**Hand-over note: visit to a regional relief and survey service**

They serve islands and hill villages that have no runway. By day they map and relay radio; after storms they carry medicine and pumps. They want a hybrid VTOL fixed-wing drone: petrol and battery on board, vertical take-off and landing, cruise on a wing.

What they asked for:
- 150 kg class: never more than 150 kg at take-off.
- Up to 50 kg of payload under the belly. With 40 kg, at least four hours in the air.
- At least 4 minutes of hover per flight at full mass.
- Flying in wind force 6. Limit loads of 3.8 g in flight and 2 g at landing.
- It stands outside in rain and full sun. Reckon with skins 30 K warmer than our workshop.
- Assembled, it must fit a shelter of 7 x 4 m. For the road it comes apart, and no assembly may exceed their trailer's bed of 3.0 x 2.4 m.
- A stabilised day and thermal camera that turns all round and looks from the horizon ahead to straight down.
- Ground crew must be able to stop everything without walking past a turning rotor.

We expect to build 40 a year. They compare us with a helicopter contract, so works cost should stay under 75,000 euros without payload, and tooling for the whole airframe under 50,000 euros.

Our side is what any light-aircraft workshop has: machining, welding, sheet and laser work, joinery, plastics forming and printing, electronics assembly and a paint shop, with suppliers for castings, mouldings, extrusions, springs and laid-up composites.

## Design

**Two ways of flying, one mass limit**

Hover sets the electric side and cruise sets the petrol side, so I size both at 150 kg.

A wing of about 2.6 m² carries 566 Pa and flies at 34 m/s with a lift coefficient of 0.8. If lift over drag is 10, drag is 147 N, which is 5.0 kW, or 7.7 kW at the shaft with a 65% propeller. At 0.5 kg/kWh that burns about 3.9 kg/h.

Tilting the lift rotors for cruise would save a propeller. But an 18 kW engine can't feed the hover anyway, so the batteries stay, and cruise power would pass through a generator, controllers and tilting joints. I keep four fixed lift rotors and let the engine drive a pusher directly. 18 kW at 6500 rpm is 26 N m.

Four rotors need two booms, and the booms can carry the tail clear of the pusher. Two panels slope up from the booms at 41.5°. Run to a point they would stand 1335 mm high; a flat top stops them at 1150. Each panel has two ruddervators, which do the work of rudder and elevator.

**Lift**

Large rotors save power. I take 45 inch in front and 43 inch behind, 3.93 m² in all. Ideal hover power is 1472^1.5 / √(2 × 1.225 × 3.93) = 18.2 kW. Four 36 inch rotors would be easier to place but need 22% more. With 45 inch behind and a 30 inch pusher, the discs would overlap by about 13 mm. With 43 and 29 inch, about 26 mm lies between them.

At 70% figure of merit and 90% electrical efficiency the packs give 29 kW, or 325 A at 88.8 V. Two 12S 32 Ah packs in series hold 2.84 kWh, and 4.5 minutes takes 76% of that. Each motor turns its rotor at about 2900 rpm with 21 N m, against 22 rated and 38 peak. That is nearly all of the rating, so hover is limited by time.

The motors hang shaft-down under the booms, so the wake leaves without striking them. A 6904 bearing sits next to the rotor and a sprung 6002 sits 50 mm above it. A fan wheel under each bell should draw 10 L/s through the windings. I estimate a rise of 115 K in 4.5 minutes, in windings that bear 180 °C.

**A wing that comes off**

Half the lift at 3.8 g is 2796 N, centred 1.27 m out. At the fuselage lugs, 184 mm out, that gives 3040 N m. The joiner is a unidirectional carbon tube, 45.8 mm outside and 38 inside, with a section modulus of 4960 mm³. It sees 613 MPa, against roughly 1000 in compression. Beyond its end, the 50/46 mm spar sees about 390 MPa, so I order that tube with mostly lengthwise fibres. The 34/30 mm outer spar takes over 1.63 m out, where 539 N m on 1520 mm³ still make about 355 MPa, so its order must ask for the same fibres.

At mid-height of the fuselage it would cut the tank in two, so it runs straight across above the tank. Two U-shaped cradles of 3.42 mm 7075-T6 pass round the tank and hold the joiners over it. The 48 L tank and the payload both sit near y 1400, midway between the rotors, so burning fuel or dropping the load hardly shifts the balance. The packs in front offset the engine behind.

Each wing slides 512 mm onto the joiner. Two hook latches hold it, with one M6 into a plug in the rear joiner. Blind-mate plugs part the wiring. The boom stays on its wing, on four M8 through two 7075 ribs.

**Skins on a budget**

Laid-up carbon sandwich would be lighter and much stiffer. But every skin would need a durable mould and many hours of lay-up, and the tooling limit rules that out. I vacuum-form polycarbonate: 2.5 mm for the hull, 2 mm for the deck and 1.4 mm for the wing. Forming asks for draft, open shapes and a trimmed rim, so hull and deck part at the chine and the wing parts at its leading edge.

Thin polycarbonate buckles, so each wing has twenty plywood stringers and each tail panel fourteen, half-lapped into the ribs. I estimate that the upper wing skin bears 0.54% strain, where sun and 3.8 g ask for 0.49%. That margin is thin: if the skin buckles in a warm load test, the stringers must stand closer than the 37 mm now clear between most of them.

Most frames and ribs are laser-cut plywood, varnished. Sculpted pieces such as ailerons, tips and cowls are sintered in nylon, since 40 a year won't pay for moulds. The lift motors' carriers, bells and shafts are turned. Aluminium bonded to carbon is anodised against corrosion. Tubes, engine, the lift motors' windings and magnets, propellers, servos and latches are bought.

**Control, camera, landing**

An inner aileron is 595 mm long and about 106 mm in chord. At 34 m/s with a hinge coefficient of 0.3 it needs 708 × 0.063 × 0.106 × 0.3 = 1.4 N m. Its servo gives 3.8 at the hinge. Each control surface's servo comes out with its own hatch.

The camera ball weighs about 1 kg. Even 20 mm out of balance it needs 0.2 N m, against 0.3 from the tilt motor. Pan has 0.6 N m and a slip ring, so it turns endlessly.

Two splayed legs and the fin make a tripod. The front pair takes 42% of the weight. At 2 g on one foot that is 1240 N, which bends the 60 x 9.53 mm leg at about 308 MPa in the section through its lower screw; 7075-T6 yields near 500.

**Wires, fuel and order of work**

Lift current passes a 400 A fuse and a contactor to two covered bus bars, then a 250 A fuse for each wing. The harness runs along the hull's sides so that the packs lift straight out. Fuel hoses are yellow. The tank bay is lined, drained and walled off from batteries and electronics; the leads that cross it have a fuel-proof sheath, and leads pass the firewall through sealed glands. The stop switch sits in the side of the nose, 110 mm from its tip, where it is reached from ahead of both front rotors. The nearest blade tip passes about 0.3 m from it. It opens the contactor and cuts ignition and pump.

Frames, liner and cradles are bonded into the hull first, then the tank goes in, then hoop, shelf, floor and boards, then back and deck. Engine and camera follow, then the wings with their booms, then the tail. Packs and hatches come after that, and propellers last. The tank is built in, so its filler, pick-up and level sender lie under the top hatch.

**Check against the note**

- *150 kg at take-off:* to leave room for 40 kg and a full tank, the empty aircraft may weigh 74.5 kg. My estimate as drawn is 85.6, so that budget is missed. The limit holds only with a part-filled tank: 24 kg of petrol with 40 kg of payload, 14 kg with 50. A full tank with 40 kg would make 161, so the autopilot bars take-off whenever the tank's level and the payload entered bring the total over 150.
- *Payload 50 kg:* met by mass, 85.6 + 50 + 14.4 = 150 kg, on four M8 in two belly bars, with that reduced fuel. At 3.8 g it pulls with 1864 N, and whether bars and frames bear that is still to be worked out.
- *Four hours with 40 kg:* 24.4 / 3.9 gives about six; to be tested in flight.
- *Hover 4 minutes:* 4.5 by energy; winding temperature to be tested.
- *Wind force 6:* missed at touchdown, and to be tested in flight. Yaw in hover comes only from the rotors' drag torque, which is weak. I must calculate before release whether it can hold the nose into such a wind; if it can't, the lift motors need canted mounts. On the ground the centre of gravity lies only about 125 mm inside the line from foot to fin, so it must be tied down. At touchdown nobody can do that, and a gust could tip it onto turning rotors: two rear feet, as wide apart as the front ones, must replace the fin's one. That puts the centre of gravity about 305 mm inside, but adds mass, which comes off the petrol, and side gusts on the empty aircraft are still to be tested. How their legs pass tank and engine, and what carries their load into the hull, has to be worked out.
- *3.8 g:* joiner and inner spar work out, the outer spar only once it is ordered with mostly lengthwise fibres; cradles, payload bars and skins to be load-tested. The polycarbonate wing is soft in torsion, so flutter speed has to be calculated before the first flight, and needs a test too.
- *2 g landing:* the front leg works out. A single rear foot can take the other 58%, about 1710 N, and is still to be sized; drop test to follow.
- *Rain and sun:* varnish, paint and a lipped main hatch; to be tested, with the thin skin margin above.
- *Shelter:* met, 6.0 x 3.28 m, measured over the front rotors' blades.
- *Trailer:* met. The largest assembly is a wing with its boom, 2.65 x 2.12 m with the rotors turned across.
- *Camera:* met. The nose blocks the view above about 20°, and legs and payload stand in the view aft.
- *Stop:* met. The switch in the nose is reached from ahead, but the hand comes within about 0.3 m of a turning blade tip, so the crew must be trained to approach along the centre line. Training can't guard a hand that slips, so the first choice is the ground station's stop. Through the autopilot it opens the contactor and cuts ignition and pump from afar, and a hinged guard keeps it from a stray press in flight.
- *Cost:* not costed, so neither the 75,000 euros for works cost nor the 50,000 for tooling is shown to hold; both sums are due before release. Formed skins, laser-cut frames, printed nylon and bought tubes serve it.

**Feet too narrow for a gust, and a plain outer spar**

The model below still stands on its fin, and its outer spar is still ordered as a plain carbon tube. Both hold up its release.

design.py (build123d, millimetres) builds the pieces and their assembly, and ends with product, the parts list, where each made piece names the folder of its shop programs. Part 1 of 6:

FILE: design.py
"""Hybrid VTOL fixed-wing drone, 150 kg class. x: toward the left wing tip, y: from nose to tail, z: up."""
import math
from bisect import bisect
from collections import defaultdict
from functools import cache
from itertools import accumulate
from string import ascii_uppercase
from typing import NamedTuple

from build123d import *


class Panel(NamedTuple):
    """A tapered wing or tail panel."""
    thick: float  # in chords
    camber: float
    name: str = ""
    le: float = 0  # leading and trailing edge at x = 0, and their slopes
    le_slope: float = 0
    te: float = 0
    te_slope: float = 0
    wall: float = 0
    span: tuple = ()  # of its skins
    hinges: tuple = ()  # three stations for two control surfaces
    horns: tuple = ()
    throw: float = 0
    web: float = 0  # how far its web stands ahead of the hinge line
    knuckle: float = 0  # the end hinges' radius


class Stringer(NamedTuple):
    """A strip on edge under a skin."""
    panel: Panel
    faces: tuple  # upper (1), lower (-1)
    at: float  # y on the wing, a share of the chord on the tail
    start: object  # a rib's letter, or a station short of a servo
    end: object
    depth: float


# ---------------------------------------------------------------- skins
HULL_WALL, DECK_WALL, WING_WALL, TAIL_WALL, BOOM_WALL = 2.5, 2.0, 1.4, 1.1, 1.3
BOND = 0.05  # a bond line
RIM_BOND = 0.09  # half the bond line between the rims of two skins
FIT = 0.12  # between a skin and the frame or rib bonded into it
SEAM = 0.8  # round a hatch
RIM_PAST, SKIRT = 1.2, 14  # the room under a skin runs on past its rim, then down in a skirt
CHINE_LAP, CHINE_TAPE_FROM, BOOM_LAP, TAPE_T = 14, 60, 12, 0.4  # glass tape laps each seam of two skins from inside, and lines up their rims
LINER_T, LINER_TOP = 0.15, 557  # glass cloth in fuel-proof epoxy keeps petrol off the hull

# ---------------------------------------------------------------- fuselage
WING_Z, NOSE_Z = 575, 410  # the chine rises from the nose to the wing's chord plane
DECK_END, HULL_END, COWL_END, COWL_CHINE_Z = 1140, 1770, 2010, 472
CHINE = math.degrees(math.atan2(WING_Z - NOSE_Z, DECK_END))
# y, half width, belly, crown
FUSELAGE = [(0, 14, 403, 418), (6, 32, 396, 426), (22, 60, 385, 439), (55, 96, 369, 460), (110, 134, 351, 493), (200, 171, 328, 547),
            (320, 198, 300, 618), (450, 213, 274, 687), (600, 219, 250, 728), (750, 220, 241, 732), (900, 220, 243, 711), (DECK_END, 220, 253, 660),
            (1340, 220, 260, 642), (1600, 213, 268, 628), (HULL_END, 191, 282, 611), (1850, 178, 292, 598), (1930, 164, 311, 578), (COWL_END, 147, 340, 550)]
HULL_FULL, DECK_FULL, HULL_LEAN, DECK_LEAN = 2.9, 2.3, 0.07, 0.2  # 2 is an ellipse; how the sides lean in
HATCH_FRONT, HATCH_SIDE_YS, HATCH_RIM = [(0, 305), (80, 306), (136, 311), (170, 335)], (385, 460, 547, 660, 787, 960, 1060, 1160), 48  # on and over the chine's plane
HATCH_LATCHES = (3, 8)  # the seam's points that carry a latch
TOP_HATCH_HALF, TOP_HATCH_Y, TOP_HATCH_R, TOP_LATCH_X = 96, (1236, 1621), 16, 70
GNSS_AT, GNSS_D = 218, 96  # on the chine's plane
PITOT_Z, PITOT_TIP, PITOT_ROOT, HOLDER_AT, HOLDER_D = 477, 6, 70, 92, 56  # its round holder lies on the chine's plane
STOP_Y, STOP_Z = 110, 395  # in the right side of the nose, where it is reached from ahead of both front rotors
LATCH, SMALL_LATCH, LATCH_NARROW = (30, 60, 16), (15, 44, 14), (15, 60)  # width, length; from the seam to pivot and post
HATCH_RIB_X, HATCH_RIB = 42, (3, 7, 18)  # thickness, depth at the ends and in the middle
HOOK_T, HOOK_LIFT, HOOK_OPEN, POST_D, POST_STUD = 2, 0.5, 90, 5, (4, 6)
ANCHOR_D, ANCHOR_FLANGE, ANCHOR_PROUD, ANCHOR_LENGTH = 6.9, (12, 0.8), 0.3, 7.5  # the nuts behind the skins, for pivots and posts
ANCHOR_GRIPS = {"Hump anchor nut": 3.0, "Back anchor nut": 2.5, "Wing anchor nut": 1.8}
HATCH_TILT, HATCH_HEEL, HATCH_SLOPE = 1.5, [0, DECK_END - 1, 655], 18  # the hatch's nose is lifted about its heel, then it is drawn forward and up, off its pegs
TONGUE, TONGUE_PEG, TONGUE_PEG_AT = (80, 28, 2), (6, 8), (60, 645)  # half width, length, thickness; diameter, reach; x, z
PEG_D, PEG_IN, LATCH_PIN, LATCH_OPEN = 4, 8, (-4, 2.6), 110  # the tail latch's pin (y, z), and how far its lever opens
SEAL_HALF, SEAL_T, SEAL_SQUEEZE = 9, 2, 0.3  # the lip under the hatch's seam
# name: front face, thickness
FRAMES = {"nose": (297, 6), "camera": (585, 6), "leg": (735, 9), "tank": (990, 6), "hoop": (1134, 12), "spar": (1363.3, 3.42), "rear": (1558.3, 3.42), "firewall": (1756, 12)}
PLY, THIN_PLY, FLOOR_Z, SHELF_Z, ARCH_DEPTH = 6, 3, 446, 578, 24
LEG_X, LEG_Y, LEG_Z, LEG_SPLAY = 128, 776, 278, 32.5  # where a leg leaves the hull
LEG_T, LEG_WIDE, LEG_NARROW, LEG_IN, LEG_OUT = 9.53, 60, 36, 130, 316
LEG_BOLTS, LEG_BOLT_Y, BEAM_T, BEAM_BORE, BEAM_SCREWS = (45, 115), 755, 20, (338, 64), ((58, 299), (30, 375))
PAYLOAD_BAR, PAYLOAD_X, BAR_SCREW_X, PAYLOAD_Y = (136, 20), 55, 25, 1385  # length, side
FIN_ROOT, FIN_TIP = (1682, 1876, 300), (1825, 1875, 0)  # leading edge, trailing edge, height
# (y, z): the blade runs up the whole firewall, clear of the engine's backing plate, so that its moment goes into the hull at keel and crown
FIN_BLADE = [(1768.3, 385), (1768.3, 270), (1828, 22), (1844, 22), (1825, 270), (1825, 296), (1808, 392), (1794, 538), (1806, 560), (1806, 581), (1768.3, 581), (1768.3, 552), (1772, 545), (1772, 392)]
BLADE_T = 9.53
ANGLE, ANGLE_LENGTH, ANGLE_ZS, ANGLE_GAUGE = (40, 30, 5), 30, (314, 570), (28, 19)
LUG_X, LUG_T, LUG_WALL, LUG_LEG, LUG_BOLTS = 184, 18, 6.5, 20, (509, 531)
TANK_Y, TANK_TAPER, TANK_R, TANK_WALL = (1014, 1738), (1600, 22), 22, 3  # 48 L
TANK_CORE = [(82, 334), (146, 446), (146, 531)]  # half the section, inside its corner radii
TANK_TOP, TANK_FLOOR_Z, TANK_FLOOR_HALF, TANK_STRAPS = TANK_CORE[-1][1] + TANK_R, 306, 70, (1190, 1490)
VENT_AT, DRAIN_X, BAY_DRAIN_YS = (105, 1425), 105, (1004, 1378, 1570)  # where the tank's vent and the filler's drain leave the belly; a drain at the low end of each of the bay's three rooms
CRADLE_CLEAR, GUARD_T, GUARD_LEG, GUARD_ENDS = 6, 4, (8, 1.5), (76, 497, 540)  # a full, swollen tank takes 4 of the 6, and meets only foam; its legs' depth and thickness; x, and z of legs and top
SCUPPER = (54, 30, 6)  # the spill collar round the filler: radius, height, height of its drain
FILLER_Y, FILLER_D, PICKUP_Y, PICKUP_D, TANK_BEADS = 1285, 44, 1452, 16, (1100, 1400, 1570)  # both lie under the top hatch
COWL_SPLIT_Z, COWL_SCREWS = 556, [(s * x, z) for x, z in ((125, 572), (154, 470), (75, 330)) for s in (1, -1)]
COWL_CLEAR, COWL_WALL = 15, 1.8  # cut back from the hot cylinders and mufflers
COWL_INLET, COWL_INLET_AT = (36, 100), (36, 1885)  # two in the belly, through which the pusher draws air over generator and cylinders

# ---------------------------------------------------------------- electrics
PACK, PACK_X, PACK_STRAPS, PACK_STOP = (150, 290, 80), 80, (790, 920), (44, 16, 12)
PACK_Y = FRAMES["tank"][0] - PACK[1] / 2 - 0.3
POLE, POLE_X, POLE_IN, PACK_PLUG = (12, 18), 42, 30, (24, 38, 22)  # the sockets on top of a lift pack, and their plugs
SMALL_PACK, SMALL_PACK_AT, SMALL_STRAP_X = (70, 170, 55), (-140, 440), -154  # its strap runs fore and aft, outside the camera's well
STRAP_W, STRAP_T = 25, 1.5
# name: what it is screwed to, place, turn, size
UNITS = {"Radio": ("floor", (140, 395), 0, (65, 100, 25)), "Servo regulator": ("floor", (140, 520), 0, (45, 70, 22)),
         "Airspeed sensor": ("floor", (0, 335), 90, (28, 40, 16)), "Fuse": ("floor", (-150, 630), 0, (36, 64, 34)),
         "Contactor": ("floor", (-70, 630), 0, (56, 60, 58)), "Autopilot": ("shelf", (0, 1068), 0, (56, 90, 28)),
         "Left wing fuse": ("floor", (182, 740), 0, (24, 50, 22)), "Right wing fuse": ("floor", (-182, 740), 0, (24, 50, 22)), "Starter fuse": ("floor", (-186, 566), 0, (20, 40, 18)),
         "Engine controller": ("firewall", (-118, 480), 0, (50, 80, 28)), "Fuel pump": ("firewall", (118, 480), 0, (42, 80, 38))}
RADIO_FAN_AT = (-11, 8)  # on its lid, between the leads
BOARD, BOARD_CORNER, BOARD_AT, BOARD_HOLES, BOARD_MIDDLE_X, BOARD_UP = (160, 64, 1.6), 3, (0, 552), (150, 54), 14, 8
BOARD_PLUGS = {1: (-26, -23), 2: (32, -23), 3: (56, -23), 4: (2, -23), 5: (-56, 23), 6: (-34, 23), 7: (2, 23), 8: (44, 23), 9: (-54, -23)}  # J1 to J9
BUS, BUS_AT, BUS_GAP, BUS_STUDS, BUS_BASE = (110, 20, 3.04), (90, 638), 40, (-25, 0, 25), 12
LUG_PALM, LUG_OFFSET, LUG_BARREL = (13, 2.5), 14, 18  # the leads' right-angle lugs: width and thickness; from screw to barrel; the barrel's length
PLUG, PLUG_Y = (76, 28, 30), 1465

# ---------------------------------------------------------------- wing and tail
HALF_SPAN, WING_JOINT, WING_END = 3000, 487, 2790
TAIL_SLOPE, TAIL_ROOT_Z, TAIL_TOP_Z, TAIL_BEND, TAIL_START, TAIL_END, TAIL_TAPER_END = 41.5, 517, 1150, 120, 36, 870, 975
WING = Panel(name="Wing", le=1196, le_slope=0.027, te=1770, te_slope=-0.058, thick=0.14, camber=0.02, wall=WING_WALL, span=(WING_JOINT + SEAM / 2, WING_END),
            hinges=(1470, 2065, 2660), horns=(1770, 2360), throw=20, web=20, knuckle=10)
TAIL = Panel(name="Tail", le=2800, le_slope=0.233, te=3238, te_slope=-0.028, thick=0.12, camber=0.0, wall=TAIL_WALL, span=(TAIL_START, TAIL_END),
            hinges=(70, 450, 830), horns=(255, 635), throw=25, web=16, knuckle=5.5)
PIN_PRESS_D = 2.98  # reamed, for an ISO 2338 3 m6 pin
SURFACE_WALL = 1.2
END_PLAY, END_PIN, FOAM_WASHER_D = 4, 20, 8  # a foam washer at each end hinge leaves a nylon surface room to grow in the sun
TE_TRIM = 4  # leaves the trailing edge about 1 thick
HINGE_CHORD, END_HINGE_T, MID_HINGE_T, WEB_T, TENON, PIN_D, PIN_IN, END_GAP = 0.75, 6.35, 32, 4, 5, 3, 9, 1.0
# root fillet: x, leading edge drawn forward, trailing edge drawn back, added height
FLARE = [(60, 30, -40, 2), (130, 46, -14, 6), (190, 54, 2, 5), (218, 50, 5, 4), (236, 28, 4, 3), (262, 11, 2, 2), (300, 3, 0, 1), (360, 0, 0, 0), (WING_JOINT, 0, 0, 0)]
# upturned tip: x, height, leading edge, trailing edge, roll
TIP = [(WING_END + 0.2, 0, 1271, 1608, 0), (2840, 0, 1277, 1605, 1), (2885, 3, 1300, 1604, 5), (2925, 10, 1355, 1606, 12), (2958, 21, 1440, 1612, 20),
       (2984, 34, 1535, 1620, 27), (HALF_SPAN - 1, 44, 1604, 1630, 32)]
LENS_X, LENS_HALF, LENS_BACK, LAMP_D, SPIGOT = 2856, 31, 1322, 10, 20
LAMP_BODY, LAMP_FINS = (8, 55), (24, 5, 0.8)  # its heat sink lies in the hollow tip: core, length; diameter, pitch, thickness
WING_LATCH_Y, ANTENNA_Y, ANTENNA_TOP, MID_ANTENNA_Y = (1335, 1667), 1462, 918, 1335
# Carbon tubes: outside, bore, from, to; their y and height over the chord plane
JOINER, SPAR, OUTER_SPAR, SPAR_AT = (45.8, 38, -1000, 1000), (50, 46, 488, 1630), (34, 30, 1500, 2830), (1365, 7)
REAR_JOINER, REAR_SPAR, REAR_SPAR_AT = (23.8, 18, -800, 800), (28, 24, 488, 1010), (1560, 9)
TAIL_SPAR, TAIL_SPAR_CHORD, TAIL_CABLE_Y, BUSH_LENGTH = (14, 11, 28, 920), 0.2, 2985, 20
STUB_RIB_X, RIB_XS, CABLE_Y = WING_JOINT - SEAM / 2 - PLY / 2, (WING_JOINT + SEAM / 2 + PLY / 2, 700, 1180), 1401
BOOM_RIB_T, BOOM_RIB_X, EAR_R = 4.76, 19, 11
# With 37 clear between them the wing's upper skin bears 0.54% of strain, where 30 K of sun and 3.8 g ask 0.49%; the lower skin and the tail's bear 0.17% or more, where the sun asks 0.14%
STRINGER_NOTCH = 4  # how deep they lie in the ribs
UPPER_STRINGERS = [(1265, "A", "D", 8), (1305, "A", "I", 10), (1345, "A", "I", 10), (1385, "A", "I", 10), (1420, "A", "I", 12), (1455, "A", "I", 12), (1495, "A", "I", 12),
                   (1535, "A", "E", 12), (1578, "A", "D", 10), (1618, "A", "D", 8), (1657, "A", "C", 6)]
LOWER_STRINGERS = [(1335, "A", "I", 8), (1395, "A", "I", 8), (1452, "A", 1715, 8), (1515, "A", 1715, 8), (1580, "A", "D", 8), (1646, "A", "D", 6), (1280, "A", "G", 6),
                   (1462, "F", 2305, 8), (1452, "H", "I", 8)]
TAIL_STRINGERS = [((1, -1), 0.14, "A", "E"), ((1, -1), 0.235, "A", "E"), ((1, -1), 0.36, "A", 580), ((1, -1), 0.45, "D", "E"), ((1,), 0.475, "A", 580), ((1,), 0.59, "A", "E"),
                  ((-1,), 0.475, "A", 200), ((-1,), 0.59, "A", 200), ((-1,), 0.475, "B", 580), ((-1,), 0.59, "B", 580)]
STRINGERS = {**{f"Upper stringer {letter}": Stringer(WING, (1,), *row) for letter, row in zip(ascii_uppercase, UPPER_STRINGERS)},
             **{f"Lower stringer {letter}": Stringer(WING, (-1,), *row) for letter, row in zip(ascii_uppercase, LOWER_STRINGERS)},
             **{f"Tail stringer {letter}": Stringer(TAIL, *row, 6) for letter, row in zip(ascii_uppercase, TAIL_STRINGERS)}}
TAPE_REACH = 8  # of the tape in the wing's leading edge
LEAD_GUIDE, LEAD_RAIL_X = (20, 618, 5), 300  # they hold the leads off the carbon joiners: width, top, margin
WING_SCREW_X, JOINER_PLUG = 788, 24  # a screw through the rear spar, into a plug in its joiner, keeps each wing on
SERVO, SERVO_SHAFT_IN, SERVO_SUNK, SERVO_PATTERN, SERVO_UP = (20, 40, 36), 10, 27, (10, 48), 16  # a standard servo and its four holes
SERVO_MIDDLE = SERVO_SHAFT_IN - SERVO[1] / 2
SERVO_HOLES = [(a * SERVO_PATTERN[0] / 2, SERVO_MIDDLE + b * SERVO_PATTERN[1] / 2) for a in (1, -1) for b in (1, -1)]
ARM, ARM_Z, LINK_T, ROD = 28, 12.7, 3.04, 90
HORN_HEAD, HORN_BLADE, HORN_ROOT, HORN_AFT, HORN_DROP = (36, 14, 1.5), 10, 18, 11, 42
# about the servo arm's axis: from and to in x, then in y
SERVO_OPENING, SERVO_HATCH, SERVO_HATCH_T, SERVO_HATCH_SCREWS = (-44, 11, -42, 24), (-50, 17, -56, 39), 1.5, ((-28, -49), (-28, 31))
SERVO_BRACKET, SERVO_RIB_OUT = (6, 58), 18  # on the hatch: thickness, length; the rib beside it
BLISTER = [(-50, 2, 2), (-42, 7, 11), (-26, 11, 22), (-5, 12, 27), (18, 12, 28), (40, 11, 28)]  # y, half width, depth
BULLET = [(2790, 27), (2860, 31), (2980, 33), (3120, 31), (3210, 22), (3264, 4)]  # y, radius

# ---------------------------------------------------------------- booms
BOOM_X, BOOM_Z, BOOM_RISE = 925, 473, 0.8  # the tube's axis at y = 0, and its rise toward the tail in degrees
POD_FLOOR, POD_SEAM, BOOM_END = -92, 515, 2430
# about the tube's axis: y, half width, underside, top, widest line, fullness above
BOOM = [(436, 6, -43, -31, -37, 2), (437, 11, -48, -26, -37, 2), (441, 20, -58, -17, -38, 2), (456, 33, -74, -3, -42, 2.1), (486, 49, -116, 12, -50, 2.2),
        (522, 61, -165, 23, -58, 2.4), (560, 65, -175, 29, -58, 2.6), (600, 58, -150, 32, -48, 2.7), (635, 48, -98, 33, -32, 2.6), (680, 40, -62, 34, -16, 2.5),
        (760, 35, -40, 36, -3, 2.4), (880, 33, -31, 41, 3, 2.3), (1040, 32, -28, 45, 7, 2.3), (1170, 33, -29, 45, 8, 2.4), (1235, 36, -30, 62, 14, 3),
        (1300, 39, -31, 104, 26, 4), (1380, 40, -31, 118, 30, 4), (1590, 40, -31, 118, 30, 4), (1670, 38, -31, 92, 22, 3.6), (1750, 35, -30, 52, 9, 2.8),
        (1850, 33, -30, 37, 2, 2.4), (2000, 34, -32, 36, 0, 2.4), (2090, 39, -44, 38, -6, 2.4), (2150, 48, -84, 42, -24, 2.4), (2195, 60, -155, 43, -48, 2.4),
        (2245, 65, -185, 39, -58, 2.4), (2285, 58, -170, 35, -52, 2.5), (2312, 46, -128, 33, -38, 2.5), (2330, 37, -70, 32, -16, 2.4),
        (2360, 30, -38, 30, -3, 2.2), (BOOM_END, 27, -27, 27, 0, 2.2), (2600, 26, -26, 26, 0, 2.2)]
BOOM_FULL, BOOM_LEAN = 2.6, 0.08
BOOM_TUBE, TAIL_TUBE, TAIL_LATCH_Y = (45.8, 42, 598, 2560), (50, 46, BOOM_END + 1, 2960), 2480  # outside, bore, from, to
TAIL_SCREW_Y, TAIL_INSERT = 2520, (20, 14)  # an M6 from below draws each tail tube tight on its boom, into a ring of this bore and length
BOOM_TAPES = {"Front crown tape": (1, 600, 1240), "Rear crown tape": (1, 1728, BOOM_END - 2), "Keel tape": (-1, 822, 1973)}
FORMER_YS, PYLON_YS, PYLON_PIN, PYLON_T = (890, 1100, 1850, 2385), (1310, 1620), 38, 20
# Each controller hangs under the tube with its fins through the keel. Two fans draw 5.5 L/s through them and blow down into the rotor: 2 W/K keep 144 W to a rise of 63 K in 4.5 minutes
ESC, ESC_FINS, ESC_OUT, ESC_Z, ESC_SCREWS = (44, 100, 23), (11, 3, 1), 210, -26, (36, 72)  # fins: depth, pitch, thickness; from the rotor's axis; its upper face
ESC_WINDOW = (26.5, 58)  # half the keel's opening, across and along
ESC_FAN = (40, 10)  # side, height
LEAD_R, LEAD_WAY, TUBE_SLOT = 26.7, (30.2, 55), (9, 30, 2272)  # the leads lie on the tube and pass the formers within this radius and angle; the tail's enters the tube just behind the rear motor's axis
POD_SCREW_Y, POD_SCREW_Z = 527, -31
POD_COVER = [(452, 14), (464, 0), (486, -12), (520, -17), (550, -13), (572, 3), (587, 28), (592, 45)]  # (y, z): the seam of the round cover on each front pod
COVER_SCREW_X, COVER_SCREW_YS = 42, (500, 562)
TRAY_SPAN, TRAY_TOP = (66, 84, 130, 136), -44  # a cover under each motor's mount: its corners from the rotor's axis

# ---------------------------------------------------------------- lift drives, about the boom's axis
ROTOR_YS, ROTOR_CHORD, ROTOR_PITCH = (550, 2245), 104, 480
ROTOR_DS = {"Front": 1143, "Rear": 1092}
# radius and chord as shares of the blade's, thickness as a share of the chord
BLADE = [(0.03, 0.3, 0.42), (0.08, 0.31, 0.4), (0.13, 0.43, 0.27), (0.21, 0.84, 0.15), (0.31, 1, 0.11), (0.5, 0.89, 0.09), (0.75, 0.64, 0.08), (0.93, 0.42, 0.08), (0.985, 0.28, 0.09), (1, 0.15, 0.12)]
RING_YS, RING_R, RING_T, RING_SCREW_X = (60, 112), 27, 12, 21
MOUNT_T, MOUNT_R, MOUNT_PCD = 7.94, 42, 70
MOUNT_Z = -RING_R - MOUNT_T  # the motor's face; the heights below are measured from it
FLANGE_T, STATOR_SEAT_D, CARRIER_END = 8, 44, -63
BEARING, MAIN_BEARING, BEARING_ZS = (15, 32, 9, 20.4), (20, 37, 9, 25.1), (-13, CARRIER_END)  # 6002 above, 6904 at the rotor: bore, outside, width, inner ring
WAVE_SPRING = (26.5, 31.5, 0.4, 1.5)  # under the upper bearing's floating outer ring: bore, outside, strip, fitted height
INDEX_R, INDEX_MAGNET, INDEX_SENSOR = 51, (4, 2), (8, 17.5)  # they park the blades along the boom; both magnets face the sensor with their south pole
STACK_D, STACK_Z, AIR_GAP, MAGNET_D = 96, (-57, -21), 0.7, 108
BELL_D, BELL_TOP, BELL_FLOOR, BELL_BOSS, VENTS = 112, -19, (-73, -69), -81, (6, 18, 72)  # count, diameter, circle
SHAFT_FLANGE, PILOT_D, HUB, HUB_PCD, CLAMP_T = (44, -72, -65), 12, (48, 20), 30, 3.42
# A fan under the bell draws 10 L/s down between the coils: 3.5 W/K keep 575 W to a rise of 115 K in 4.5 minutes, in windings that bear 180 C
FAN_D, FAN_H, FAN_WALL, FAN_VANES, FAN_PCD, COIL_GAP = 108, 7, 1.2, (12, 30), 88, (2.5, 14)  # vanes: count, inner radius
KEY_PIN, STATOR_PIN_Z, STATOR_PIN_IN, RING_PIN_Z = 6, -24, 4, -39  # two pins each take the torque of stator and magnet ring
SHAFT_BORE = (8, 72)

# ---------------------------------------------------------------- engine
ENGINE_Z, CYLINDER_Y, PUSHER_Y = 470, 2060, 2169
PUSHER_D, PUSHER_CHORD, PUSHER_PITCH, PUSHER_HUB, PUSHER_PCD = 737, 66, 510, (62, 26), 44
MOUNT_SQUARE, BACKING_T, STANDOFF, ISOLATOR, ENGINE_PLATE_T, ENGINE_PCD = 50, 3.04, (16, 120), (30, 25), 7.94, 66
STANDOFF_FLATS, ANCHOR_STUD = (13, 14), (28, 1.5, 30)  # the mount is tightened from the engine's side, on studs bonded to the firewall
ENGINE_FACE = sum(FRAMES["firewall"]) + BACKING_T + STANDOFF[1] + ISOLATOR[1] + ENGINE_PLATE_T
THROTTLE_Z, THROTTLE_THROW = -82, 40
STACK_FOOT, STACK_LEAN, EXHAUST = (79, 2046, 70), 5.5, (26, 1, 134)  # diameter, wall, length
PORT, PORT_BOLTS, GASKET_T, EXHAUST_FLANGE_T = (58, 36, 18), 43, 1, 2.66  # the muffler's outlet: length, width, depth of its socket

# ---------------------------------------------------------------- camera, about the ball's centre
BALL_AT, BALL_R, BALL_HALF, BALL_WALL, BALL_SPLIT, BALL_DIP = (0, 440, 229), 100, 60, 2.5, -30, 15
SNOUT, BEZEL = (84, 66, 108), (58, 3)  # root, tip, reach
PANES, PANE_T, LENS_FRONT = {"day": (30, 11), "thermal": (20, -16.5)}, 2, 102  # a glass and a germanium pane, each with its own lens behind it: diameter, height
WELL_R, DAMPER, DAMPER_SQUARE, CAMERA_PLATE_T = 130, (20, 20), 62, 3.04
PAN_MOTOR, TILT_MOTOR = (76, 38, 50, 4), (50, 22, 32, 3)  # diameter, length, screw circle, thread
PAN_TOP = FLOOR_Z - PLY - BALL_AT[2] - DAMPER[1] - CAMERA_PLATE_T
YOKE_HALF, YOKE_SCREWS, LID_SCREW = 35, ((22, 122), (-22, 122)), (-18, 52)
CAMERA, CAMERA_SCREWS, SMALL_BEARING = (84, 128, 62), (35, -35), (15, 24, 5, 17.9)  # 6802

# ---------------------------------------------------------------- fasteners
PITCH = {3: 0.5, 4: 0.7, 5: 0.8, 6: 1.0, 8: 1.25}
CAP_HEAD = {3: (5.5, 2.5), 4: (7, 3), 5: (8.5, 4), 6: (10, 5), 8: (13, 6)}  # ISO 4762: head, key
NUT = {3: (5.5, 4), 4: (7, 5), 6: (10, 7)}  # ISO 10511: across flats, height
WASHER = {4: (4.3, 9, 0.8), 6: (6.4, 12, 1.6)}  # ISO 7089
WIDE_WASHER = {6: (6.4, 18, 1.6)}  # ISO 7093, on plywood
LOCK_WASHER = {5: (5.4, 9, 1.8), 6: (6.5, 10.8, 1.8), 8: (8.7, 13.5, 2.5)}  # DIN 25201 wedge pairs
TAPPING = {2.9: (5.5, 2.4, 2.3), 3.5: (6.6, 2.9, 2.8)}  # head, its height, pilot hole

UP, DOWN, AFT, FORE, LEFT, RIGHT = Vector(0, 0, 1), Vector(0, 0, -1), Vector(0, 1, 0), Vector(0, -1, 0), Vector(1, 0, 0), Vector(-1, 0, 0)
CHINE_PLANE = Plane((0, 0, NOSE_Z), LEFT, UP.rotate(Axis.X, CHINE))
WING_PLANE = Plane.XY.offset(WING_Z)
HATCH_WAY = FORE.rotate(Axis.X, -HATCH_SLOPE)
HULL_END_PLANE = Plane((0, HULL_END, WING_Z), LEFT, CHINE_PLANE.y_dir)
WING_AT = Pos(0, 0, WING_Z)  # the left wing
TAIL_AT = Location((-BOOM_X, 0, TAIL_ROOT_Z), (0, -TAIL_SLOPE, 0))  # the right tail panel
BOOM_AT = {side: Location((side * BOOM_X, 0, BOOM_Z), (BOOM_RISE, 0, 0)) for side in (1, -1)}


# ================================================================ small helpers
def rod(at, along, d, length):
    return Solid.make_cylinder(d / 2, length, Plane(at, z_dir=along))


class Bore(NamedTuple):
    """A drilled hole. A tapped one is drawn at its major diameter, and its pilot runs two pitches further."""
    at: tuple
    along: tuple
    d: float
    depth: float
    tapped: bool = False

    def solids(self):
        pilot = [rod(self.at, self.along, self.d - PITCH[self.d], self.depth + 2 * PITCH[self.d])] if self.tapped else []
        return [rod(self.at, self.along, self.d, self.depth), *pilot]

    def thread(self):
        end = Vector(self.at) + Vector(self.along) * self.depth
        return {"male": False, "d": self.d, "pitch": PITCH[self.d], "from": listed(self.at), "to": listed(end)}


def drill(bores):
    add([solid for bore in bores for solid in bore.solids()], mode=Mode.SUBTRACT)


def listed(vector):
    return [round(v, 4) for v in Vector(vector)]


def ring_of(count, pcd, start=45):
    return [(pcd / 2 * math.cos(a), pcd / 2 * math.sin(a)) for a in (math.radians(start + 360 * k / count) for k in range(count))]


def square(half):
    return [(a * half, b * half) for a in (1, -1) for b in (1, -1)]


def facing(at, z_dir, x_dir=None):
    return Plane(origin=at, x_dir=x_dir, z_dir=z_dir).location


def across(y):
    """The plane at station y, with x to the left and z up; it faces forward."""
    return Plane.XZ.offset(-y)


def slab(plane, size=8000):
    """All that lies behind a plane."""
    return Solid.make_box(size, size, size, Plane(plane.from_local_coords((-size / 2, -size / 2, -size)), plane.x_dir, plane.z_dir))


def handed(part, mirrored):
    return mirror(part, Plane.YZ) if mirrored else part


def on_skin(body, start, way):
    """Where a ray meets a body: the point, and the normal there."""
    point, normal = min(body.find_intersection_points(Axis(start, way)), key=lambda hit: (hit[0] - Vector(start)).length)
    return point, normal * -math.copysign(1, normal.dot(Vector(way)))


def turned(profile):
    """A body of revolution about z, from its corners (radius, z)."""
    with BuildPart() as body:
        with BuildSketch(Plane.XZ):
            Polygon(*profile, align=None)
        revolve(axis=Axis.Z)
    return body.part


def about_y(profile):
    """The same about y, from its corners (radius, y)."""
    return turned(profile).rotate(Axis.X, -90)


def sleeve(bore, outside, low, high, edge):
    """The corners of a ring with four chamfered edges: up its outside, then down its bore."""
    r, big = bore / 2, outside / 2
    return [(big - edge, low), (big, low + edge), (big, high - edge), (big - edge, high), (r + edge, high), (r, high - edge), (r, low + edge), (r + edge, low)]


# ================================================================ lofts
def eased(rows, count, by=None):
    """Rows at even steps, on curves that pass through the given ones and never overshoot them. by: the columns that measure a step."""
    by = by or range(len(rows[0]))
    steps = [math.hypot(*(b[i] - a[i] for i in by)) for a, b in zip(rows, rows[1:])]
    rates = [[(v - u) / h for u, v in zip(a, b)] for a, b, h in zip(rows, rows[1:], steps)]
    slopes = [rates[0], *([2 * p * q / (p + q) if p * q > 0 else 0 for p, q in zip(a, b)] for a, b in zip(rates, rates[1:])), rates[-1]]
    out = []
    for i in range(count):
        s, k = i * sum(steps) / (count - 1), 0
        while k < len(steps) - 1 and s > steps[k]:
            s, k = s - steps[k], k + 1
        t, h = s / steps[k], steps[k]
        out.append([(1 + 2 * t) * (1 - t) ** 2 * a + t * (1 - t) ** 2 * h * p + t * t * (3 - 2 * t) * b + t * t * (t - 1) * h * q
                    for a, b, p, q in zip(rows[k], rows[k + 1], slopes[k], slopes[k + 1])])
    return out


FINE_FUSELAGE, FINE_BOOM = eased(FUSELAGE, 500), eased(BOOM, 900, by=(0, 1, 1, 2, 3))


def row_at(fine, y):
    k = min(max(bisect([row[0] for row in fine], y), 1), len(fine) - 1)
    return [u + (v - u) * (y - fine[k - 1][0]) / (fine[k][0] - fine[k - 1][0]) for u, v in zip(fine[k - 1], fine[k])]


def spread(fine, count):
    """Points at even steps along a run of close points."""
    run = [0, *accumulate(math.dist(a, b) for a, b in zip(fine, fine[1:]))]
    spots = [(bisect(run, s := run[-1] * k / count) - 1, s) for k in range(count)]
    return [[u + (v - u) * (s - run[i]) / (run[i + 1] - run[i]) for u, v in zip(fine[i], fine[i + 1])] for i, s in spots] + [fine[-1]]


def stations(fine, start, end, count):
    """Values of y between two stations, closer where the shape changes fast."""
    return [row[0] for row in spread([row_at(fine, start), *(r for r in fine if start + 1 < r[0] < end - 1), row_at(fine, end)], count)]


def quarter(half, high, full, lean, start=0.0):
    """Close points (across, up) from a section's widest line, or a share of its height, to its crown."""
    first = math.asin(start ** (full / 2))
    turns = [first + k * (math.pi / 2 - first) / 120 for k in range(120)]
    rise = [math.sin(t) ** (2 / full) for t in turns]
    return [((half - min(lean * abs(high), half / 2) * r) * math.cos(t) ** (2 / full), high * r) for t, r in zip(turns, rise)] + [(0, high)]


def arch(y, mid, side):
    """A section across y, from its left rim to its right."""
    return [Vector(u, y, mid + v) for u, v in spread(side + [(-u, v) for u, v in side[-2::-1]], 18)]


def chine_z(y):
    return NOSE_Z + (WING_Z - NOSE_Z) * y / DECK_END


def hull_section(y, top=None):
    _, half, belly, _ = row_at(FINE_FUSELAGE, y)
    mid = chine_z(y)
    return arch(y, mid, quarter(half, belly - mid, HULL_FULL, HULL_LEAN, max(mid - (top or mid), 0) / (mid - belly)))


def hull_half(y, z):
    return hull_section(y, z)[0].X


def deck_section(y, mid=None):
    """The hump above the chine; from mid, the back above that height."""
    mid = mid or chine_z(y)
    return arch(y, mid, quarter(hull_half(y, mid), row_at(FINE_FUSELAGE, y)[3] - mid, DECK_FULL, DECK_LEAN))


def back_section(y):
    return deck_section(y, WING_Z)


def boom_section(y):
    """The +x half of a boom's fairing, from keel to crown."""
    _, half, under, top, mid, full = row_at(FINE_BOOM, y)
    low, high = quarter(mid - under, half, BOOM_FULL, BOOM_LEAN), quarter(top - mid, half, full, BOOM_LEAN)
    return [Vector(v, y, mid + u) for u, v in spread([(-u, v) for u, v in low] + high[-2::-1], 18)]


def curve(points):
    return Edge.make_spline([Vector(p) for p in points], parameters=list(range(len(points))))


def in_lengths(points, count):
    """A spline through points, as so many edges."""
    whole = Edge.make_spline([Vector(p) for p in points])
    return [Edge.make_spline([whole @ ((k + j / 6) / count) for j in range(7)]) for k in range(count)]


def closed(upper, lower):
    """A closed section from two runs of points; lines join the ends that don't meet."""
    ends = [[Edge.make_line(a, b)] if (Vector(a) - Vector(b)).length > 1e-4 else [] for a, b in ((upper[-1], lower[-1]), (lower[0], upper[0]))]
    return Wire([curve(upper), *ends[0], curve(lower[::-1]), *ends[1]])


def inward(grid, wall):
    """The grid of a skin's inner face."""
    def ahead(line, k):
        if k in (0, len(line) - 1):
            return line[1] * 4 - line[0] * 3 - line[2] if k == 0 else line[k] * 3 - line[k - 1] * 4 + line[k - 2]
        return line[k + 1] - line[k - 1]

    columns = list(zip(*grid))
    normals = [[ahead(row, j).cross(ahead(columns[j], i)).normalized() for j in range(len(row))] for i, row in enumerate(grid)]
    row, j = grid[len(grid) // 2], len(grid[0]) // 2
    sign = wall * math.copysign(1, normals[len(grid) // 2][j].dot((row[0] + row[-1]) / 2 - row[j]))
    return [[p + n * sign for p, n in zip(*pair)] for pair in zip(grid, normals)]


def inner_section(section, y, inset):
    """A section's points, moved in to lie so far under the skin."""
    before, row, after = inward([section(y + step) for step in (-4, 0, 4)], inset)
    return [p + (b - a) * ((y - p.Y) / (b.Y - a.Y)) for a, p, b in zip(before, row, after)]


def clear_of(section, y, thickness, inset):
    """Points (x, z) of a frame that clears the skin at both its faces."""
    front, rear = (inner_section(section, at, inset) for at in (y, y + thickness))
    middle = (front[0] + front[-1]) / 2
    return [min(((p.X, p.Z) for p in pair), key=lambda p: math.dist(p, (middle.X, middle.Z))) for pair in zip(front, rear)]


def lofted(grid, pull, axis, wall=0.0, open_ends=(1, 1), skirt=None, land=0.0):
    """The half body under a grid of sections, or with wall the room under its skin. It runs on past its rim, against pull, and a room past its open ends.
    land: a narrow flat band along the rim."""
    rows, skirt = inward(grid, wall), skirt or (SKIRT if wall else 2)
    for end, near, more in ((0, 1, -open_ends[0]), (-1, -2, open_ends[1])):
        if more and wall:
            level = grid[end][0].dot(axis) + 10 * more
            rows[end] = [p + (q - p) * ((level - p.dot(axis)) / (q - p).dot(axis)) for p, q in zip(rows[end], rows[near])]
        else:
            level = sum(p.dot(axis) for p in rows[end]) / len(rows[end])
            rows[end] = [p + axis * (level - p.dot(axis)) for p in rows[end]]
    wires = []
    for row in rows:
        for end, near, far in ((0, 1, 2), (-1, -2, -3)):
            row[end] += (row[end] * 3 - row[near] * 4 + row[far]).normalized() * RIM_PAST if wall else pull * land
        out = pull.cross(axis)
        out *= math.copysign(0.1, out.dot(row[-1] - row[0]))
        hem = [row[-1], row[-1] + (out - pull) * skirt, row[0] - (out + pull) * skirt, row[0]]
        wires.append(Wire([curve(row), *(Edge.make_line(a, b) for a, b in zip(hem, hem[1:]))]))
    return Solid.make_loft(wires)


def skin(bodies, rooms, rim):
    """What lies between bodies and the rooms under them, above the plane of their rim."""
    with BuildPart() as shell:
        add(bodies)
        add(slab(rim.offset(RIM_BOND)), mode=Mode.SUBTRACT)
        for room in rooms:
            add(room, mode=Mode.SUBTRACT)
    return shell.part


@cache
def hull_body(wall=0.0):
    return lofted([hull_section(y) for y in stations(FINE_FUSELAGE, 0, HULL_END + 56, 40)], DOWN, AFT, wall, (0, 1), land=0.5)


@cache
def deck_body(wall=0.0):
    return lofted([deck_section(y) for y in stations(FINE_FUSELAGE, 0, DECK_END + 24, 36)], UP, AFT, wall, (0, 1), land=0.5)


@cache
def crown_body(wall=0.0):
    return lofted([back_section(y) for y in stations(FINE_FUSELAGE, DECK_END, HULL_END, 14)], UP, AFT, wall)


@cache
def boom_body(wall=0.0):
    return lofted([boom_section(row[0]) for row in eased(BOOM, 130, by=(0, 1, 1, 2, 3))], LEFT, AFT, wall, (0, 0))


FOIL_STEPS = [(k / 16) ** 2 for k in range(17)]


def foil_height(panel, t, face):
    """A four-digit NACA section: the height of its upper (1) or lower (-1) face at chord fraction t, in chords."""
    half = 5 * panel.thick * (0.2969 * t ** 0.5 - 0.126 * t - 0.3516 * t ** 2 + 0.2843 * t ** 3 - 0.1036 * t ** 4)
    return face * half + 4 * panel.camber * t * (1 - t)


def edges_at(panel, x):
    return panel.le + panel.le_slope * x, panel.te + panel.te_slope * x


def chord_point(panel, x, t):
    """A point of the camber line."""
    le, te = edges_at(panel, x)
    return Vector(x, le + (te - le) * t, (te - le) * foil_height(panel, t, 0))


def skin_height(panel, x, y, face, inset=0.0):
    le, te = edges_at(panel, x)
    t = (y - le) / (te - le)
    slope = (foil_height(panel, t + 1e-4, face) - foil_height(panel, t, face)) / 1e-4
    return (te - le) * foil_height(panel, t, face) - face * inset * math.hypot(1, 1.05 * slope)


def foil(panel, x, face, fore=0.0, aft=0.0, high=0.0):
    """Points of one face of a panel at x, from leading to trailing edge, above its chord plane."""
    le, te = edges_at(panel, x)
    return [Vector(x, le - fore + (te + aft - le + fore) * t, (te - le + 11 * high) * foil_height(panel, t, face)) for t in FOIL_STEPS]


def foil_wire(panel, plane, le, te, wall=0.0):
    """A printed piece's section on a plane whose x is the chord. With wall, the hollow in it."""
    chord = te - le
    first, last = (0.015 + 1.5 * wall / chord, 1 - (2 * wall + 1) / (2.2 * panel.thick * chord)) if wall else (0, 1 - TE_TRIM / chord)

    def point(t, face):
        lift = -wall * (1 + 0.02 / t) ** 0.5 if wall else 0
        return plane.from_local_coords((le + chord * t, chord * foil_height(panel, t, face) + face * lift))

    return closed(*([point(first + (last - first) * t, face) for t in FOIL_STEPS] for face in (1, -1)))


def panel_body(panel, face, wall=0.0):
    return lofted([foil(panel, x, face) for x in (panel.span[0], sum(panel.span) / 2, panel.span[1])], UP * face, LEFT, wall)


@cache
def flare_body(face, wall=0.0):
    """The left wing root with its fillet."""
    grid = [[p + UP * WING_Z for p in foil(WING, x, face, *more)] for x, *more in eased(FLARE, 22)]
    grid[-1] = [p - LEFT * SEAM / 2 for p in grid[-1]]
    return lofted(grid, UP * face, LEFT, wall, skirt=SKIRT - 2 if wall else 3)


# ================================================================ fuselage skins
def on_chine(point):
    return tuple(CHINE_PLANE.to_local_coords(Vector(point)))[:2]


def in_chine_frame(bores):
    """Hull, deck and hatch have the chine's plane as their base."""
    local = CHINE_PLANE.to_local_coords
    return [bore._replace(at=local(Vector(bore.at)), along=local(CHINE_PLANE.origin + Vector(bore.along))) for bore in bores]


def latch_place(point, normal, along_seam):
    return facing(point + normal * BOND, normal, along_seam - normal * along_seam.dot(normal))


def anchor_place(at, size, end):
    """Under a latch's post (1) or pivot (-1)."""
    return at * Pos(0, end * size[2], ANCHOR_PROUD)


def peg_holes(at, size, end):
    """The hole for that anchor nut."""
    plane = Plane(anchor_place(at, size, end))
    return Bore(plane.origin + plane.z_dir, -plane.z_dir, ANCHOR_D + 2 * BOND, 9)


def flip(at):
    """The same place on the other side, for a piece that is symmetric about its own YZ plane."""
    plane, other = Plane(at), lambda v: Vector(-v.X, v.Y, v.Z)
    return facing(other(plane.origin), other(plane.z_dir), -other(plane.x_dir))


def both(places):
    return [p for at in places for p in (at, flip(at))]


@cache
def hatch_seam():
    """Its left half on the chine's plane: across the nose, then level along the side."""
    return HATCH_FRONT + [on_chine(on_skin(deck_body(), CHINE_PLANE.from_local_coords((300, y, HATCH_RIM)), RIGHT)[0]) for y in HATCH_SIDE_YS]


@cache
def hatch_latches():
    """Their +y ends lie on the hatch."""
    seam = [CHINE_PLANE.from_local_coords(p) for p in hatch_seam()]
    hit = lambda p: on_skin(deck_body(), p + CHINE_PLANE.z_dir * 300, -CHINE_PLANE.z_dir)
    return both(latch_place(*hit(seam[k]), hit(seam[k] + (seam[k + 1] - seam[k - 1]).normalized() * 4)[0] - hit(seam[k])[0]) for k in HATCH_LATCHES)


@cache
def top_latches():
    """Their +y ends lie on the top hatch."""
    spots = [(TOP_LATCH_X, TOP_HATCH_Y[0], LEFT), (-TOP_LATCH_X, TOP_HATCH_Y[0], LEFT), (0, TOP_HATCH_Y[1], RIGHT)]
    return [latch_place(*on_skin(crown_body(), (x, y, 800), DOWN), way) for x, y, way in spots]


def wing_latches():
    """In the left wing's frame; their +y ends lie on the outer wing."""
    top = lambda y, out=0: Vector(WING_JOINT + out, y, skin_height(WING, WING_JOINT + out, y, 1))
    return [latch_place(top(y), (top(y, 1) - top(y, -1)).cross(top(y + 1) - top(y - 1)).normalized(), FORE) for y in WING_LATCH_Y]


def hatch_outline(opening=False):
    """On the chine's plane: the opening in the deck, or all that lies behind the hatch's front edge."""
    grow, corner = SEAM / 2 * opening, len(HATCH_FRONT)
    seam = [(x + grow * min(x / 150, 1), y - 2 * grow * (y < 340)) for x, y in hatch_seam()]
    front, side = seam[:corner + 1], seam[corner:] if opening else [seam[corner], (seam[corner][0] + 50, seam[corner][1] + 170)]
    with BuildSketch() as outline:
        with BuildLine():
            add(in_lengths([(-x, y) for x, y in front[:0:-1]] + front, 8))
            for hand in (1, -1):
                add(in_lengths([(hand * x, y) for x, y in side], 4) if opening else Edge.make_line(*((hand * x, y) for x, y in side)))
            Polyline(side[-1], (side[-1][0], DECK_END + 300), (-side[-1][0], DECK_END + 300), (-side[-1][0], side[-1][1]))
        make_face()
    return outline.sketch


def deck_limit():
    """On the chine's plane: all that lies ahead of the back."""
    edge = [on_chine(p) for p in deck_section(DECK_END - SEAM)[1:-1:2]]
    rim_y = on_chine((0, DECK_END - SEAM, WING_Z))[1]
    with BuildSketch() as outline:
        with BuildLine():
            Spline(edge)
            Polyline(edge[-1], (-218, rim_y), (-260, rim_y), (-260, -40), (260, -40), (260, rim_y), (218, rim_y), edge[0])
        make_face()
    return outline.sketch


def leg_plane():
    """The left leg's middle plane: x fore and aft, y up the leg, z out of its upper face."""
    return Plane((LEG_X, LEG_Y, LEG_Z), AFT, LEFT.rotate(Axis.Y, -LEG_SPLAY))


def hull_openings():
    """On the chine's plane: for the camera, the legs and the fin's blade."""
    leg = leg_plane()
    leg_at = on_chine(on_skin(hull_body(), leg.origin - leg.y_dir * 60, leg.y_dir)[0])
    slot_y = sum(FRAMES["firewall"]) - 3
    with BuildSketch() as openings:
        with Locations(on_chine((0, BALL_AT[1], row_at(FINE_FUSELAGE, BALL_AT[1])[2] + 8))):
            Circle(WELL_R)
        with Locations(leg_at, (-leg_at[0], leg_at[1])):
            RectangleRounded(20, LEG_WIDE + 10, 6)
        with Locations(on_chine((0, slot_y, row_at(FINE_FUSELAGE, slot_y)[2]))):
            RectangleRounded(BLADE_T + 6, 80, 6, align=(Align.CENTER, Align.MIN))
    return openings.sketch


@cache
def stop_place():
    return facing(*on_skin(hull_body(), (-300, STOP_Y, STOP_Z), LEFT))


def belly_holes():
    """For the payload's screws, and the tank bay's drains."""
    return [*(Bore(at.position + Vector(side * PAYLOAD_X, 0, -36), UP, 16, 26) for at in payload_bars().values() for side in (1, -1)),
            *(Bore((0, y, row_at(FINE_FUSELAGE, y)[2] - 4), UP, 8, 12) for y in BAY_DRAIN_YS)]

def overboard(x, y):
    """Where a hose ends, just under the belly."""
    return on_skin(hull_body(), (x, y, 200), UP)[0] + DOWN * 4


def hose_holes():
    return [Bore((*VENT_AT, 262), UP, 4.5, 40), Bore((DRAIN_X, FILLER_Y, 262), UP, 6.5, 30)]


def hull_holes():
    stop = Plane(stop_place())
    notches = [Bore((side * 226, y, WING_Z + z), (-side, 0, 0), tube[0] + 2.2, 26) for side in (1, -1) for tube, (y, z) in ((JOINER, SPAR_AT), (REAR_JOINER, REAR_SPAR_AT))]
    return in_chine_frame([*notches, *belly_holes(), *hose_holes(), Bore(stop.origin + stop.z_dir, -stop.z_dir, 22.225, 8)])


@cache
def make_hull_skin():
    local = CHINE_PLANE.to_local_coords
    with BuildPart() as hull:
        add(local(skin([hull_body()], [hull_body(HULL_WALL)], CHINE_PLANE.reverse())))
        add(local(slab(WING_PLANE.offset(-RIM_BOND).reverse())), mode=Mode.SUBTRACT)
        add(local(slab(HULL_END_PLANE.reverse())), mode=Mode.SUBTRACT)
        with BuildSketch():
            add(hull_openings())
        extrude(amount=-500, mode=Mode.SUBTRACT)
        drill(hull_holes())
    return hull.part


@cache
def make_bay_liner():
    """Laid in the hull from tank frame to firewall, under both cradles, and drawn through each hole in the belly."""
    front, rear, hoop = sum(FRAMES["tank"]) + FIT, FRAMES["firewall"][0] - FIT, FRAMES["hoop"]
    with BuildPart() as liner:
        add(hull_body(HULL_WALL + FIT))
        with Locations((0, front, LINER_TOP)):
            Box(600, rear - front, 400, align=(Align.CENTER, Align.MIN, Align.MAX), mode=Mode.INTERSECT)
        add(slab(CHINE_PLANE.offset(-2).reverse()), mode=Mode.SUBTRACT)
        with Locations((0, hoop[0] - FIT, HOOP_FOOT - FIT)):
            Box(600, hoop[1] + 2 * FIT, 100, align=(Align.CENTER, Align.MIN, Align.MIN), mode=Mode.SUBTRACT)
        add([rod(on_skin(hull_body(), hole.at, UP)[0], UP, hole.d - 2 * FIT, 10) for hole in belly_holes()])
        add(hull_body(HULL_WALL + FIT + LINER_T), mode=Mode.SUBTRACT)
        drill([*(hole._replace(d=hole.d - 2 * FIT - 2 * TAPE_T) for hole in belly_holes()), *hose_holes()])
    return liner.part


@cache
def hump():
    """The skin from which deck and hatch are cut."""
    with BuildPart() as shell:
        add(CHINE_PLANE.to_local_coords(skin([deck_body()], [deck_body(DECK_WALL)], CHINE_PLANE)))
        with BuildSketch():
            add(deck_limit())
        extrude(amount=300, both=True, mode=Mode.INTERSECT)
    return shell.part


def deck_holes():
    return in_chine_frame(peg_holes(at, SMALL_LATCH, -1) for at in hatch_latches())


def nose_openings():
    """On the chine's plane: for the antenna's cover and the pitot's holder."""
    with BuildSketch() as openings:
        for y, d in ((GNSS_AT, GNSS_D), (HOLDER_AT, HOLDER_D)):
            with Locations((0, y)):
                Circle(d / 2)
    return openings.sketch


@cache
def make_deck():
    with BuildPart() as deck:
        add(hump())
        with BuildSketch():
            add([hatch_outline(opening=True), nose_openings()])
        extrude(amount=300, both=True, mode=Mode.SUBTRACT)
        drill(deck_holes())
    return deck.part


def hatch_holes():
    return in_chine_frame(peg_holes(at, SMALL_LATCH, 1) for at in hatch_latches())


@cache
def make_hatch():
    with BuildPart() as hatch:
        add(hump())
        add(slab(Plane.XY.offset(HATCH_RIM + SEAM / 2)), mode=Mode.SUBTRACT)
        with BuildSketch():
            add(hatch_outline())
        extrude(amount=300, both=True, mode=Mode.INTERSECT)
        drill(hatch_holes())
    return hatch.part


@cache
def make_hatch_seal():
    """A lip that is bonded under the deck's edge, and on which the hatch lies."""
    def behind(shift, height):
        with BuildSketch(Plane.XY.offset(height)) as outline:
            with Locations((0, shift)):
                add(hatch_outline())
        return extrude(outline.sketch, 300, dir=UP)

    band = behind(-SEAL_HALF - 2, HATCH_RIM - SEAL_HALF) - behind(SEAL_HALF + 2, HATCH_RIM + SEAL_HALF)
    top = DECK_WALL - SEAL_SQUEEZE
    with BuildPart() as seal:
        add(CHINE_PLANE.to_local_coords(skin([deck_body(top)], [deck_body(top + SEAL_T)], CHINE_PLANE)))
        add(band, mode=Mode.INTERSECT)
        add(CHINE_PLANE.to_local_coords(slab(across(FRAMES["hoop"][0] - 0.2))), mode=Mode.SUBTRACT)
        drill(hole._replace(d=ANCHOR_FLANGE[0] + 1) for hole in deck_holes() + hatch_holes())
    return seal.part


def tongue_pegs():
    """From the hoop's front face, into its blind holes."""
    x, z = TONGUE_PEG_AT
    return [Bore(Vector(side * x, FRAMES["hoop"][0], z) + HATCH_WAY * 2, -HATCH_WAY, TONGUE_PEG[0] + 0.5, TONGUE_PEG[1] + 2.5) for side in (1, -1)]


@cache
def make_hatch_tongue():
    """Bonded under the hatch's rear edge, which its two pegs hold down in the hoop."""
    (half, long, thick), (d, reach), rear = TONGUE, TONGUE_PEG, FRAMES["hoop"][0] - THIN_PLY - 1
    with BuildPart() as tongue:
        with Locations((0, rear, TONGUE_PEG_AT[1] - 10)):
            Box(2 * half, long, 50, align=(Align.CENTER, Align.MAX, Align.MIN))
        add(deck_body(DECK_WALL + FIT + thick), mode=Mode.SUBTRACT)
        for peg in tongue_pegs():
            at = facing(peg.at, peg.along, LEFT)
            add(at * turned([(0, -long / 2), (d / 2, -long / 2), (d / 2, reach + 1), (d / 2 - 1, reach + 2), (0, reach + 2)]))
            with BuildSketch(Plane.YZ.offset(peg.at.X)):
                foot, heel = peg.at + HATCH_WAY * 3, peg.at + HATCH_WAY * (long / 2 - 1)
                Polygon((foot.Y, foot.Z), (foot.Y, foot.Z + 30), (rear - long + 2, foot.Z + 30), (rear - long + 2, heel.Z + 7), (heel.Y, heel.Z), align=None)
            extrude(amount=d / 2 - 0.5, both=True)
        add(deck_body(DECK_WALL + FIT), mode=Mode.INTERSECT)
    return tongue.part


def inside_skin(y, z, upper, inset=0.0):
    """On the left, at that height: a point so far under the hull, or under the deck or the back."""
    room = (deck_body(DECK_WALL) if y <= DECK_END else crown_body(DECK_WALL)) if upper else hull_body(HULL_WALL)
    point, normal = on_skin(room, (5, y, z), LEFT)
    return point + Vector(normal.X, 0, normal.Z) * (inset / (1 - normal.Y ** 2))


@cache
def make_chine_tape(front, mirrored=False):
    """Cured in the hull's rim, it stands above it as a lip for the deck: ahead of the nose frame, or from there to the tank frame."""
    start, end, count = (CHINE_TAPE_FROM, FRAMES["nose"][0] - 1, 10) if front else (sum(FRAMES["nose"]) + 1, FRAMES["tank"][0] - 1, 14)

    def section(y):
        low = CHINE_LAP if front else CHINE_LAP * (1 - 0.55 * math.exp((start - y) / 80))  # it clears the floor
        run = lambda inset: [inside_skin(y, chine_z(y) + high, high > 1, inset) for high in (-low, -low / 2, 0.3, 2, CHINE_LAP / 2, CHINE_LAP)]
        return Wire.make_polygon(run(FIT) + run(FIT + TAPE_T)[::-1])

    with BuildPart() as tape:
        add(Solid.make_loft([section(start + (end - start) * k / count) for k in range(count + 1)]))
    return handed(tape.part, mirrored)


def gnss_seat():
    """The level face that the antenna is bonded under."""
    return on_skin(deck_body(), CHINE_PLANE.from_local_coords((0, GNSS_AT, 300)), -CHINE_PLANE.z_dir)[0] + DOWN * 22


def nose_disc(y, d, flange):
    """Flush in the nose, with a flange bonded under the deck."""
    disc = lambda across_it: rod(CHINE_PLANE.from_local_coords((0, y)), CHINE_PLANE.z_dir, across_it, 200)
    with BuildPart() as cover:
        add([disc(d - SEAM) & deck_body(), disc(d + 2 * flange) & deck_body(DECK_WALL + 0.1)])
        add(deck_body(2 * DECK_WALL + 0.2), mode=Mode.SUBTRACT)
    return cover.part


@cache
def make_gnss_cover():
    with BuildPart() as cover:
        add(nose_disc(GNSS_AT, GNSS_D, 9))
        add((rod(gnss_seat(), UP, 46, 60) - rod(gnss_seat(), UP, 40, 60)) & deck_body(DECK_WALL))
    return cover.part


@cache
def make_pitot_holder():
    with BuildPart() as holder:
        add(nose_disc(HOLDER_AT, HOLDER_D, 7))
        add(rod((0, PITOT_ROOT - 10, PITOT_Z), AFT, 16, 52) & deck_body(DECK_WALL + 1))
        drill([Bore((0, PITOT_ROOT - 10, PITOT_Z), AFT, 10.2, 54)])
    return holder.part


def top_hatch_outline(grow=0.0):
    with BuildSketch() as outline:
        with Locations((0, sum(TOP_HATCH_Y) / 2)):
            RectangleRounded(2 * (TOP_HATCH_HALF + grow), TOP_HATCH_Y[1] - TOP_HATCH_Y[0] + 2 * grow, TOP_HATCH_R + grow)
    return outline.sketch


def back_bodies(wall=0.0):
    return [crown_body(wall), flare_body(1, wall), flare_body(1, wall).mirror(Plane.YZ)]


def back_holes():
    return [peg_holes(at, LATCH, -1) for at in top_latches() + both(WING_AT * at for at in wing_latches())]


def root_trailing_edge():
    """In plan, on the left: where both skins of the wing root are trimmed."""
    return [(x, edges_at(WING, x)[1] + aft - TE_TRIM) for x, _, aft, _ in (FLARE[3], FLARE[6], (WING_JOINT + 40, 0, 0, 0))]


def back_offcuts():
    """In plan: what is cut off behind both wing roots."""
    edge, inner, behind = root_trailing_edge(), FLARE[2][0] + 8, HULL_END + 40
    with BuildSketch() as offcuts:
        Polygon((inner, behind), (inner, edge[0][1]), *edge, (edge[-1][0], behind), align=None)
        fillet(offcuts.vertices().group_by(Axis.X)[0], 3.3)
        mirror(about=Plane.YZ)
    return offcuts.sketch


@cache
def make_back():
    """The fuselage's back and the upper face of both wing roots."""
    with BuildPart() as back:
        add(skin(back_bodies(), back_bodies(DECK_WALL), WING_PLANE))
        with BuildSketch(WING_PLANE):
            add([top_hatch_outline(SEAM), back_offcuts()])
        extrude(amount=100, mode=Mode.SUBTRACT)
        drill(back_holes())
    return back.part


@cache
def mid_antenna_foot():
    return on_skin(crown_body(), (0, MID_ANTENNA_Y, 800), DOWN)[0] + UP * 0.6


def top_hatch_holes():
    return [*(peg_holes(at, LATCH, 1) for at in top_latches()), Bore(mid_antenna_foot(), DOWN, 6.5, 6)]


def crown_height(x, y):
    return on_skin(crown_body(), (x, y, 800), DOWN)[0].Z


@cache
def make_top_hatch():
    """Two ribs under it stiffen it, and drop into notches in the arches."""
    with BuildPart() as hatch:
        add(skin([crown_body()], [crown_body(DECK_WALL)], WING_PLANE))
        with BuildSketch(Plane.YZ):
            ys = [TOP_HATCH_Y[0] - 5 + (TOP_HATCH_Y[1] - TOP_HATCH_Y[0] + 10) * k / 8 for k in range(9)]
            depths = [HATCH_RIB[2] - (HATCH_RIB[2] - HATCH_RIB[1]) * (k / 4 - 1) ** 2 for k in range(9)]
            add(Face(closed([(y, crown_height(HATCH_RIB_X, y) - DECK_WALL / 2) for y in ys], [(y, crown_height(HATCH_RIB_X, y) - DECK_WALL - deep) for y, deep in zip(ys, depths)])))
        rib = extrude(amount=HATCH_RIB[0] / 2, both=True, mode=Mode.PRIVATE)
        with GridLocations(2 * HATCH_RIB_X, 0, 2, 1):
            add(rib)
        with BuildSketch(WING_PLANE):
            add(top_hatch_outline())
        extrude(amount=100, mode=Mode.INTERSECT)
        drill(top_hatch_holes())
    return hatch.part


def root_skin_outline():
    """In plan: all that lies outside the hull, under the left wing root."""
    x, *more = FLARE[3]
    under = foil(WING, x, -1, *more)
    path = [under[0] + FORE * 12, under[0], under[2] + UP * 3, under[3] + UP, *under[4:-1], under[-1] + FORE * TE_TRIM]
    edge = [(hull_half(p.Y, WING_Z + min(p.Z + DECK_WALL, 0)) + (FIT if p.Y < under[2].Y else 0.02), p.Y) for p in path]
    rear = root_trailing_edge()
    with BuildSketch() as outline:
        with BuildLine():
            Spline(edge)
            Polyline(edge[-1], *rear, (rear[-1][0], edge[0][1] - 40), (edge[0][0], edge[0][1] - 40), edge[0])
        make_face()
    return outline.sketch


@cache
def make_root_skin(mirrored=False):
    with BuildPart() as root:
        add(skin([flare_body(-1)], [flare_body(-1, DECK_WALL)], WING_PLANE.reverse()))
        with BuildSketch(WING_PLANE):
            add(root_skin_outline())
        extrude(amount=100, both=True, mode=Mode.INTERSECT)
    return handed(root.part, mirrored)
